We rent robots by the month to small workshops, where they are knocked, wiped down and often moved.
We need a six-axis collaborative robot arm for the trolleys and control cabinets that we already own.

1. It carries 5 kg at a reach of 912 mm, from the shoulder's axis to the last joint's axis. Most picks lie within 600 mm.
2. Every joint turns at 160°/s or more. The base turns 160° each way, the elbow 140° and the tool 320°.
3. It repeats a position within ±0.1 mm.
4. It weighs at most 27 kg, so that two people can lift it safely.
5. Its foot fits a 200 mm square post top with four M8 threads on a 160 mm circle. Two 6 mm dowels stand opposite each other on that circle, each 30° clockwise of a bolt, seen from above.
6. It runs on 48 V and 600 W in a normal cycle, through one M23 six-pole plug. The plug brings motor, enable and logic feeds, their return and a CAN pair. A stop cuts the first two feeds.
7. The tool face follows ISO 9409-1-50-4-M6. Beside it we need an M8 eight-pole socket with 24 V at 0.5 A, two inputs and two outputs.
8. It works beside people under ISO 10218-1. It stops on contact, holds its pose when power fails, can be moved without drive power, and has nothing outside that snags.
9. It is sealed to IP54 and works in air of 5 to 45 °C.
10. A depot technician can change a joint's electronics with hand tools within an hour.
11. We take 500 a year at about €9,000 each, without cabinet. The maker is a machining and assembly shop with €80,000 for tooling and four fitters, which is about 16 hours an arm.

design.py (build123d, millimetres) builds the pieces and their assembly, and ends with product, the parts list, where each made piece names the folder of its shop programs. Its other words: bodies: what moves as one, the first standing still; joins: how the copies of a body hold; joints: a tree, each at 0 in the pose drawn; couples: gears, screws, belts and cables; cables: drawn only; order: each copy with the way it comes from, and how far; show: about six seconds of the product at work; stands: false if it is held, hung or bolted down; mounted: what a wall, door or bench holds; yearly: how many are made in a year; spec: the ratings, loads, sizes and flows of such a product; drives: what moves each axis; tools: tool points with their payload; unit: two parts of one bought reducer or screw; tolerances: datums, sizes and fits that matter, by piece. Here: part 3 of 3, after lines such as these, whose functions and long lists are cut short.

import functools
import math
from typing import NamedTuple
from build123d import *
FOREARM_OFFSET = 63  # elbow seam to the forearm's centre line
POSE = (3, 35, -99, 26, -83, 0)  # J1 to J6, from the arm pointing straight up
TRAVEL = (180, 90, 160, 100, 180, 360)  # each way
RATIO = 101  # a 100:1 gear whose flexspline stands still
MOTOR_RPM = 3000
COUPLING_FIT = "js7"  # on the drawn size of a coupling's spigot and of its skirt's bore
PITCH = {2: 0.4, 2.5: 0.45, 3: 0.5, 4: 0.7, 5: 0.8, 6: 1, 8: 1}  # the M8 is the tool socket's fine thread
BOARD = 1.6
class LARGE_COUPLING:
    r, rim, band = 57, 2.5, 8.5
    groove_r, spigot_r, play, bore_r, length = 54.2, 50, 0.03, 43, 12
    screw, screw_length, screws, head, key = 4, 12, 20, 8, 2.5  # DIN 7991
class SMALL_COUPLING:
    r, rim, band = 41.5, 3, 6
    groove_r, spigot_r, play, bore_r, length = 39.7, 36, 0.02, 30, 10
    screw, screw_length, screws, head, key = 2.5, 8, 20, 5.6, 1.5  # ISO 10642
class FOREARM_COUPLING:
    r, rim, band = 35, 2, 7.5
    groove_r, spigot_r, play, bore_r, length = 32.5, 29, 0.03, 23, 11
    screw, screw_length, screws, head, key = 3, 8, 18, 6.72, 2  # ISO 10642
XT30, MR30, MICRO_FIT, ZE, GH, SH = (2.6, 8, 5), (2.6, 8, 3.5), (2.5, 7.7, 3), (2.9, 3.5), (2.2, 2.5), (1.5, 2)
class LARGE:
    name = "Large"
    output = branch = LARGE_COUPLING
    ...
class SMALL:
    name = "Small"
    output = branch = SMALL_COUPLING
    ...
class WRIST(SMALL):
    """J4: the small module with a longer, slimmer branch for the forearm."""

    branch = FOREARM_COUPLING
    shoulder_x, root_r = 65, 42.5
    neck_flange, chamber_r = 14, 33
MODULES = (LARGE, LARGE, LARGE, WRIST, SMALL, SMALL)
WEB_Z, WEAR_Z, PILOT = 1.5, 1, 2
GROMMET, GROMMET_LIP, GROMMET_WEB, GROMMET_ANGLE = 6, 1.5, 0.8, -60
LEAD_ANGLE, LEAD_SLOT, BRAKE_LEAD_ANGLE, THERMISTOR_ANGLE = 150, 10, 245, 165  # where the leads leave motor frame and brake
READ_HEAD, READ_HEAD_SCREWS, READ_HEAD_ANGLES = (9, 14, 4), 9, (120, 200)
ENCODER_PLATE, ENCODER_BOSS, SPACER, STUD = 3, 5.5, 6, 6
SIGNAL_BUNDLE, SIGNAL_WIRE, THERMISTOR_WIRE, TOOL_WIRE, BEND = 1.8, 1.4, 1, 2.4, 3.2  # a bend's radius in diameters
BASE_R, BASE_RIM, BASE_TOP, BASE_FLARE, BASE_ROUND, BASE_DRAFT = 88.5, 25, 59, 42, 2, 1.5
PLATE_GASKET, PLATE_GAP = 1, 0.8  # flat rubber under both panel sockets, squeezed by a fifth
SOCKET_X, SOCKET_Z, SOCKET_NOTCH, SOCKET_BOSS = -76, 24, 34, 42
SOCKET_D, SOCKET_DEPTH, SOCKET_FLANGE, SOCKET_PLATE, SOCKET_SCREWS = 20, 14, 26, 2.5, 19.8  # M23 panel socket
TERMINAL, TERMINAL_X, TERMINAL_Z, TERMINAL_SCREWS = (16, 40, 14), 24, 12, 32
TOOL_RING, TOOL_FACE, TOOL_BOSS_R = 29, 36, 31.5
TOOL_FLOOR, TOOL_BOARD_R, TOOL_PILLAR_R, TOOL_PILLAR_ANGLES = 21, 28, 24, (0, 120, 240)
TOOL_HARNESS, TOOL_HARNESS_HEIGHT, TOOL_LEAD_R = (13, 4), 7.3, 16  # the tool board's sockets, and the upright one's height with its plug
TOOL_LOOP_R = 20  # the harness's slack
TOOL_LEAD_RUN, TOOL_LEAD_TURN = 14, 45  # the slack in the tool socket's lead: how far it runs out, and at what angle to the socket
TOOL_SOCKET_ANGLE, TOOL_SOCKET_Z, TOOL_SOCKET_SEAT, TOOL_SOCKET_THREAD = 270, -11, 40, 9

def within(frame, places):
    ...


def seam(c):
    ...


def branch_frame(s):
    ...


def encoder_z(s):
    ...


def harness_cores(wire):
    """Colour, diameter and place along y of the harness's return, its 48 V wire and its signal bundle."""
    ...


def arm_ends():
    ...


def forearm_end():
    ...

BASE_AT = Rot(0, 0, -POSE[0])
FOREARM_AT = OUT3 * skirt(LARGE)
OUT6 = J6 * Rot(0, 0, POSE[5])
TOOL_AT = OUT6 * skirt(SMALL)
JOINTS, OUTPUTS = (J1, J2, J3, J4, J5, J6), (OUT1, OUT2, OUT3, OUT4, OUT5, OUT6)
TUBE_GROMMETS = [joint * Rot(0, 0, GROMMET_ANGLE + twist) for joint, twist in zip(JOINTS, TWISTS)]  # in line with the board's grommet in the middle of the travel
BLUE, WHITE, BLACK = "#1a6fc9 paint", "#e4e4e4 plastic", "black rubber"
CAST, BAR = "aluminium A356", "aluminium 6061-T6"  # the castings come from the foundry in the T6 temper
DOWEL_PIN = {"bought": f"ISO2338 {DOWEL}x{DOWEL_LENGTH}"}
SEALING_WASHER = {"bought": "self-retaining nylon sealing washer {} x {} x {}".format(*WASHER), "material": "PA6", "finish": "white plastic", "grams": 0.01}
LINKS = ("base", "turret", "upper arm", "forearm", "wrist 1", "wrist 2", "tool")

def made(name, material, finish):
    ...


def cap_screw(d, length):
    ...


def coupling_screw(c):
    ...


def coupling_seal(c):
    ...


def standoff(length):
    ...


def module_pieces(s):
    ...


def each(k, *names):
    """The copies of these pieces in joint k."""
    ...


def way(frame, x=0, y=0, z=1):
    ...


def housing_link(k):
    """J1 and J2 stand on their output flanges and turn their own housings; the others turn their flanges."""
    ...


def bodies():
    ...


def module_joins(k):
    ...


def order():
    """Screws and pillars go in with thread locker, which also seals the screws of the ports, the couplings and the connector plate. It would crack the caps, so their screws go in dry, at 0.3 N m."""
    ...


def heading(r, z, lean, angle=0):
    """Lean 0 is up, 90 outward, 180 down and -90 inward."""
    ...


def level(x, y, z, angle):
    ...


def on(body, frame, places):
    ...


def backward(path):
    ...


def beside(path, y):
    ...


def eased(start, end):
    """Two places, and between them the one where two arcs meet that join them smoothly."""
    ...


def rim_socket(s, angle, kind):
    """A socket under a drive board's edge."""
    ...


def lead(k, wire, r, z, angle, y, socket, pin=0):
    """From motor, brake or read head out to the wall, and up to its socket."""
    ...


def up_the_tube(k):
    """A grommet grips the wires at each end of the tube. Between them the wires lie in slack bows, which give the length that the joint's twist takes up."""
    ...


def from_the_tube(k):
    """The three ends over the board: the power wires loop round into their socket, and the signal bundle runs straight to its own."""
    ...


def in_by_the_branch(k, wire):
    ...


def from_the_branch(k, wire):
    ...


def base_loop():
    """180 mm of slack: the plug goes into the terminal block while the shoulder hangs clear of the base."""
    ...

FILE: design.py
def tool_loop():
    """150 mm of slack: the plug goes into the tool board while the flange is held clear of the wrist."""
    (x, y), r, bend, top = TOOL_HARNESS, TOOL_LOOP_R, BEND * SIGNAL_BUNDLE, SPACER + BOARD - TOOL_FLOOR + TOOL_HARNESS_HEIGHT
    hole, high, low = harness_cores(SMALL.harness_wire)[-1][-1], seam(SMALL_COUPLING) + WEB_Z - GROMMET_LIP - bend, top + bend
    start = Rot(0, 0, roll(OUT6, TUBE_GROMMETS[5])) * level(bend, hole, high, 0)
    way_out, way_in = eased(start, level(0, r, high, 180)), eased(level(0, -r, low, 0), level(x, y - bend, low, 90))
    return on("tool", TOOL_AT, [*way_out, level(-r, 0, high, 270), *way_in, Pos(x, y) * heading(0, top, 180), Pos(x, y) * heading(0, top - GH[1], 180)])


def tool_lead():
    """About 75 mm long: its crimped contacts come in through the socket's hole and go into their plug outside the flange. It then lies in a bight over the board."""
    bend, mouth, low = BEND * TOOL_WIRE, TOOL_SOCKET_SEAT + PLATE_GAP - TOOL_SOCKET_THREAD, SPACER + BOARD - TOOL_FLOOR + GH[0]
    tangent, high = bend * math.tan(math.radians(TOOL_LEAD_TURN / 2)), TOOL_SOCKET_Z + 2 * bend
    aside = Pos(mouth - tangent, 0) * Rot(0, 0, 180 - TOOL_LEAD_TURN)
    out = [heading(tangent, TOOL_SOCKET_Z, 90), heading(TOOL_LEAD_RUN, TOOL_SOCKET_Z, 90), heading(TOOL_LEAD_RUN + bend, high - bend, 0)]
    back = [heading(TOOL_LEAD_RUN, high, -90), heading(bend, high, -90), heading(0, low + bend, 180)]
    plug = [heading(mouth - tangent - bend, low, -90), heading(TOOL_LEAD_R + GH[1], low, -90)]
    return on("tool", TOOL_AT * Rot(0, 0, TOOL_SOCKET_ANGLE), [heading(mouth, TOOL_SOCKET_Z, -90), *within(aside, out + back), *plug])


def roll(start, end):
    across = way(start, 0, 1, 0), way(end, 0, 1, 0)
    return math.degrees(math.atan2(across[0].cross(across[1]).dot(way(start)), across[0].dot(across[1])))


def twisted(path, y):
    """The wire that lies y beside the path. Where two places on a straight run are rolled against each other, it winds from one to the other."""
    found = beside(path[:1], y)
    for (_, start), (body, end) in zip(path, path[1:]):
        angle, length = roll(start, end), (end.position - start.position).length
        steps = math.ceil(abs(angle) / 61) if way(start).dot(way(end)) > 0.99 else 1
        for i in range(1, steps):
            lean = math.degrees(math.atan2(y * math.radians(angle) * steps, length * (steps - 1)))
            found.append((body, start * Pos(0, 0, length * i / steps) * Rot(0, 0, angle * i / steps) * Pos(0, y, 0) * Rot(0, -lean, 0)))
        found += beside([(body, end)], y)
    return found


def cable(path, d, colour):
    return {"d": d, "finish": f"{colour} rubber", "through": [[body, place.position, way(place)] for body, place in path]}


def harness(wire, starts, trunk, ends):
    """Three wires side by side along the trunk. Each start and end leads from the trunk to its socket."""
    return [cable(backward(start) + twisted(trunk, y) + end, d, colour) for (colour, d, y), start, end in zip(harness_cores(wire), starts, ends)]


def joint_leads(k):
    s, found = MODULES[k], []
    winding = s.stator_r - 1.5, s.stator_z + s.stack + s.end_turns / 2, LEAD_ANGLE
    for pin, colour in zip((-1, 0, 1), ("brown", "black", "grey")):
        found.append(cable(lead(k, s.motor_wire, *winding, pin * (s.motor_wire + 0.2), s.motor_socket, pin), s.motor_wire, colour))
    found.append(cable(lead(k, THERMISTOR_WIRE, *winding, LEAD_SLOT / 2 - 0.8, rim_socket(s, THERMISTOR_ANGLE, SH)), THERMISTOR_WIRE, "white"))
    for pin, colour in zip((-0.5, 0.5), ("red", "blue")):
        socket = rim_socket(s, BRAKE_LEAD_ANGLE, (*GH, SIGNAL_WIRE))
        found.append(cable(lead(k, SIGNAL_WIRE, s.brake_r, s.plate_top + 4, BRAKE_LEAD_ANGLE, pin * SIGNAL_WIRE, socket, pin), SIGNAL_WIRE, colour))
    for angle, ring in zip(READ_HEAD_ANGLES, (s.motor_ring, s.output_ring)):
        found.append(cable(lead(k, SIGNAL_WIRE, ring[0] + 1 + READ_HEAD[0], encoder_z(s) - READ_HEAD[2] / 2, angle, 0, rim_socket(s, angle, SH)), SIGNAL_WIRE, "grey"))
    return found


def cables():
    thick, thin, none = LARGE.harness_wire, SMALL.harness_wire, ([], [], [])
    inlet = on("base", BASE_AT, [heading(SOCKET_X - PLATE_GAP + SOCKET_DEPTH, SOCKET_Z, 90), heading(TERMINAL_X - TERMINAL[0] / 2, TERMINAL_Z + TERMINAL[2] / 2, 90)])
    elbow = FOREARM_OFFSET - 10
    forearm = on("forearm", FOREARM_AT, [heading(0, elbow - FOREARM_OFFSET, 180), heading(elbow, -FOREARM_OFFSET, 90)])
    found = [
        *harness(thick, none, inlet, none),
        *harness(thick, none, base_loop() + up_the_tube(0), from_the_tube(0)),
        *harness(thick, from_the_branch(0, thick), backward(in_by_the_branch(0, thick)) + up_the_tube(1), from_the_tube(1)),
        *harness(thick, from_the_branch(1, thick), backward(in_by_the_branch(1, thick)) + in_by_the_branch(2, thick), from_the_branch(2, thick)),
        *harness(thick, from_the_tube(2), backward(up_the_tube(2)) + forearm + in_by_the_branch(3, thick), from_the_branch(3, thick)),
        *harness(thin, from_the_tube(3), backward(up_the_tube(3)) + in_by_the_branch(4, thin), from_the_branch(4, thin)),
        *harness(thin, from_the_tube(4), backward(up_the_tube(4)) + in_by_the_branch(5, thin), from_the_branch(5, thin)),
        harness(thin, from_the_tube(5), backward(up_the_tube(5)), [tool_loop()] * 3)[-1],  # the signal bundle alone goes on to the tool
    ]
    return [*found, *[wire for k in range(6) for wire in joint_leads(k)], cable(tool_lead(), TOOL_WIRE, "grey")]


def tolerances():
    fitted = lambda c, r, frame: {"at": (frame * Pos(0, 0, c.length / 2)).position, "d": 2 * r, "size": COUPLING_FIT}
    spigot = lambda c, frame=Location(): fitted(c, c.spigot_r - c.play, frame)
    skirt = lambda c, frame: fitted(c, c.spigot_r, frame)
    features = {
        "Base": [spigot(LARGE_COUPLING, Pos(0, 0, BASE_TOP))],
        "Upper arm": [skirt(LARGE_COUPLING, end) for end in arm_ends()],
        "Forearm": [spigot(LARGE_COUPLING), skirt(FOREARM_COUPLING, forearm_end())],
        "Wrist housing": [spigot(WRIST.branch, branch_frame(WRIST))],
        "Tool flange": [spigot(SMALL_COUPLING)],
        **{f"{s.name} housing": [spigot(s.branch, branch_frame(s))] for s in (LARGE, SMALL)},
        **{f"{s.name} flange": [skirt(s.output, Pos(0, 0, -seam(s.output)))] for s in (LARGE, SMALL)},
    }
    return {name: {"features": found} for name, found in features.items()}


product = {
    "name": "Six-axis collaborative robot arm, 5 kg",
    "yearly": 500,
    "pieces": {
        **made("Base", CAST, BLUE), **made("Upper arm", CAST, BLUE), **made("Forearm", CAST, BLUE), **made("Wrist housing", CAST, BLUE),
        **made("Connector plate", "aluminium 5052-H32", "#2b2b2b paint"), **made("Plate gasket", "foam", WHITE),
        **made("Arm band", "rubber NBR", BLACK), **made("Forearm band", "rubber NBR", BLACK),
        **made("Tool flange", BAR, "aluminium"), **made("Tool board", "FR4", "green plastic"),
        **module_pieces(LARGE), **module_pieces(SMALL),
        "Connector plate washer": SEALING_WASHER,
        "Connector plate screw": {"bought": "ISO7045 M3x8", "finish": "stainless steel"},
        "Base socket": {"bought": "M23 panel socket, 6 poles, 30 A, IP67", "material": "zinc", "finish": "nickel", "grams": 40},
        "Base socket gasket": {"bought": "flat gasket for an M23 panel socket", "material": "rubber NBR", "finish": BLACK, "grams": 0.4},
        "Socket screw": cap_screw(2.5, 8),
        "Terminal block": {"bought": "keyed pluggable terminal block, 6 poles, 32 A", "material": "PA6 V0", "finish": "grey plastic", "grams": 14},
        "Terminal screw": cap_screw(3, 20),
        "Arm screw": coupling_screw(LARGE_COUPLING),
        "Arm dowel": DOWEL_PIN,
        "Arm O-ring": coupling_seal(LARGE_COUPLING),
        "Forearm screw": coupling_screw(FOREARM_COUPLING),
        "Forearm dowel": DOWEL_PIN,
        "Forearm O-ring": coupling_seal(FOREARM_COUPLING),
        "Port screw": {"bought": "ISO4026 M3x4", "finish": "blackened steel"},
        "Tool spacer": standoff(SPACER),
        "Tool board screw": cap_screw(3, 5),
        "Tool socket gasket": {"bought": f"flat gasket 8 x 11 x {PLATE_GASKET}", "material": "rubber NBR", "finish": BLACK, "grams": 0.1},
        "Tool socket": {"bought": "M8 panel socket, 8 poles, 1.5 A, IP67", "material": "brass C360", "finish": "nickel", "grams": 5,
                        "threads": [{"male": True, "d": 8, "pitch": PITCH[8], "from": [0, 0, 0], "to": [0, 0, -TOOL_SOCKET_THREAD]}]},
    },
    "bodies": bodies(),
    "joins": [
        *[join for k in range(6) for join in module_joins(k)],
        ["Arm dowel-1", "Large housing-2", "press"], ["Arm dowel-2", "Large housing-3", "press"], ["Forearm dowel-1", "Wrist housing-1", "press"],
        ["Plate gasket-1", "Base-1", "glue"],
    ],
    "joints": [
        *[{"name": f"J{k + 1}", "type": "hinge", "on": LINKS[k], "moves": LINKS[k + 1], "at": JOINTS[k].position, "axis": way(JOINTS[k]),
           "range": [-TRAVEL[k] - POSE[k], TRAVEL[k] - POSE[k]]} for k in range(6)],
        *[{"name": f"J{k + 1} rotor", "type": "hinge", "on": housing_link(k), "moves": f"J{k + 1} rotor", "at": (JOINTS[k] * Pos(0, 0, s.front_z)).position, "axis": way(JOINTS[k])} for k, s in enumerate(MODULES)],
    ],
    "couples": [{"follows": f"J{k + 1} rotor", "drive": f"J{k + 1}", "ratio": -RATIO if k < 2 else RATIO, "between": each(k, "wave generator", "circular spline"), "unit": True} for k in range(6)],
    "drives": [{"joint": f"J{k + 1}", "by": each(k, "stator", "rotor"), "rated": s.rated, "peak": s.peak, "speed": round(MOTOR_RPM * 6 / RATIO), "brake": True} for k, s in enumerate(MODULES)],
    "tools": [{"on": "Tool flange-1", "at": (TOOL_AT * Pos(0, 0, -TOOL_FACE)).position, "payload_kg": 5}],
    # Supply rails. The cabinet gives three 48 V feeds, each with its own fuse, over one return; they come by base socket and terminal block to the harness.
    #   Motor feed (red and black): 12.5 A in a normal cycle, 25 A peak. The controller plans each move within that; the motors' ratings are not drawn all at once.
    #     2.5 mm2 and 30 A plugs up to J4, then 0.75 mm2 behind an 8 A fuse on each small board. Each bridge has a fuse of its own, 15 or 5 A.
    #     The cabinet holds the stop button's two channels, the two contactors that cut this feed, and the braking shunt.
    #   Enable feed (in the green bundle), 1.1 A at most: brake coils and gate drivers. The same contactors cut it, and no motor can feed it back:
    #     at a stop the brakes close and the bridges go dead whatever the boards do.
    #   Logic feed (in the green bundle), 0.5 A: it stays on at a stop, so the encoders go on counting turns and the tool keeps its grip.
    #   3.3 V, 0.3 A: a converter on each board, for controller, CAN transceiver and read heads.
    #   24 V, 0.6 A: a converter on the tool board, for the tool socket.
    #   All are safety extra-low voltage; the cable's screen bonds the base to earth through the socket's shell.
    # To move the arm without drive power, a key on the cabinet gives the enable feed alone. A joint's brake then lifts while its key on the pendant,
    # or the button under its cap, is held.
    # In each joint
    #   motor (J1 to J3 13 A rated and 18 A peak, J4 to J6 3 and 5 A): three half bridges, each with a shunt and its amplifier; three leads through the frame's slot to the motor socket.
    #   thermistor in the winding: two cores to a socket of its own. Another lies on the board.
    #   brake (48 V, 0.17 A): a logic-level low-side switch with its diode; two leads. Once lifted, it is held with pulses of half the period, at 2 W.
    #   motor and output encoder: the controller's SPI; a six-core cable each to its own socket.
    # The CAN pair (in the green bundle) runs from board to board, and ends in 120 ohms on the tool board. Each node has a crystal.
    # An eight-core cable takes 24 V, two outputs and two inputs from the tool board to the tool socket. All sockets are keyed.
    "cables": cables(),
    "tolerances": tolerances(),
    "order": order(),
    "show": [
        {"move": {"J1": -40, "J2": -55, "J3": 0, "J4": -55}, "seconds": 1.3},
        {"move": {"J2": -20, "J3": 15, "J4": -5, "J5": 30}, "seconds": 1},
        {"move": {"J1": 145, "J5": -7, "J6": 180}, "seconds": 1.6},
        {"move": {"J2": -70, "J3": 20, "J4": -50, "J6": 360}, "seconds": 1.1},
        {"move": {"J1": 0, "J2": 0, "J3": 0, "J4": 0, "J5": 0, "J6": 0}, "seconds": 2},
    ],
    "stands": False,
    "mounted": ["Base-1"],
    # The arm is sealed and has no vents. In a normal cycle it loses about 130 W (windings 50, gears 55, brakes 12, boards 13) through the motor frames
    # to 0.5 m2 of painted aluminium, which warms by about 25 K. Holding 5 kg at full reach puts 50 W into J2 alone, 30 K on its skin.
    # Each large board gives its heat to the motor frame through a thermal pad, the encoder plate and its aluminium pillars.
    # A drive stops the arm at 110 deg C in its winding or 90 on its board.
    "spec": {"grams": 24000, "volts": 48, "watts": 600, "ip": 54, "mates": [["Tool flange-1", "PCD 50"], ["Base-1", "PCD 160"]]},
}
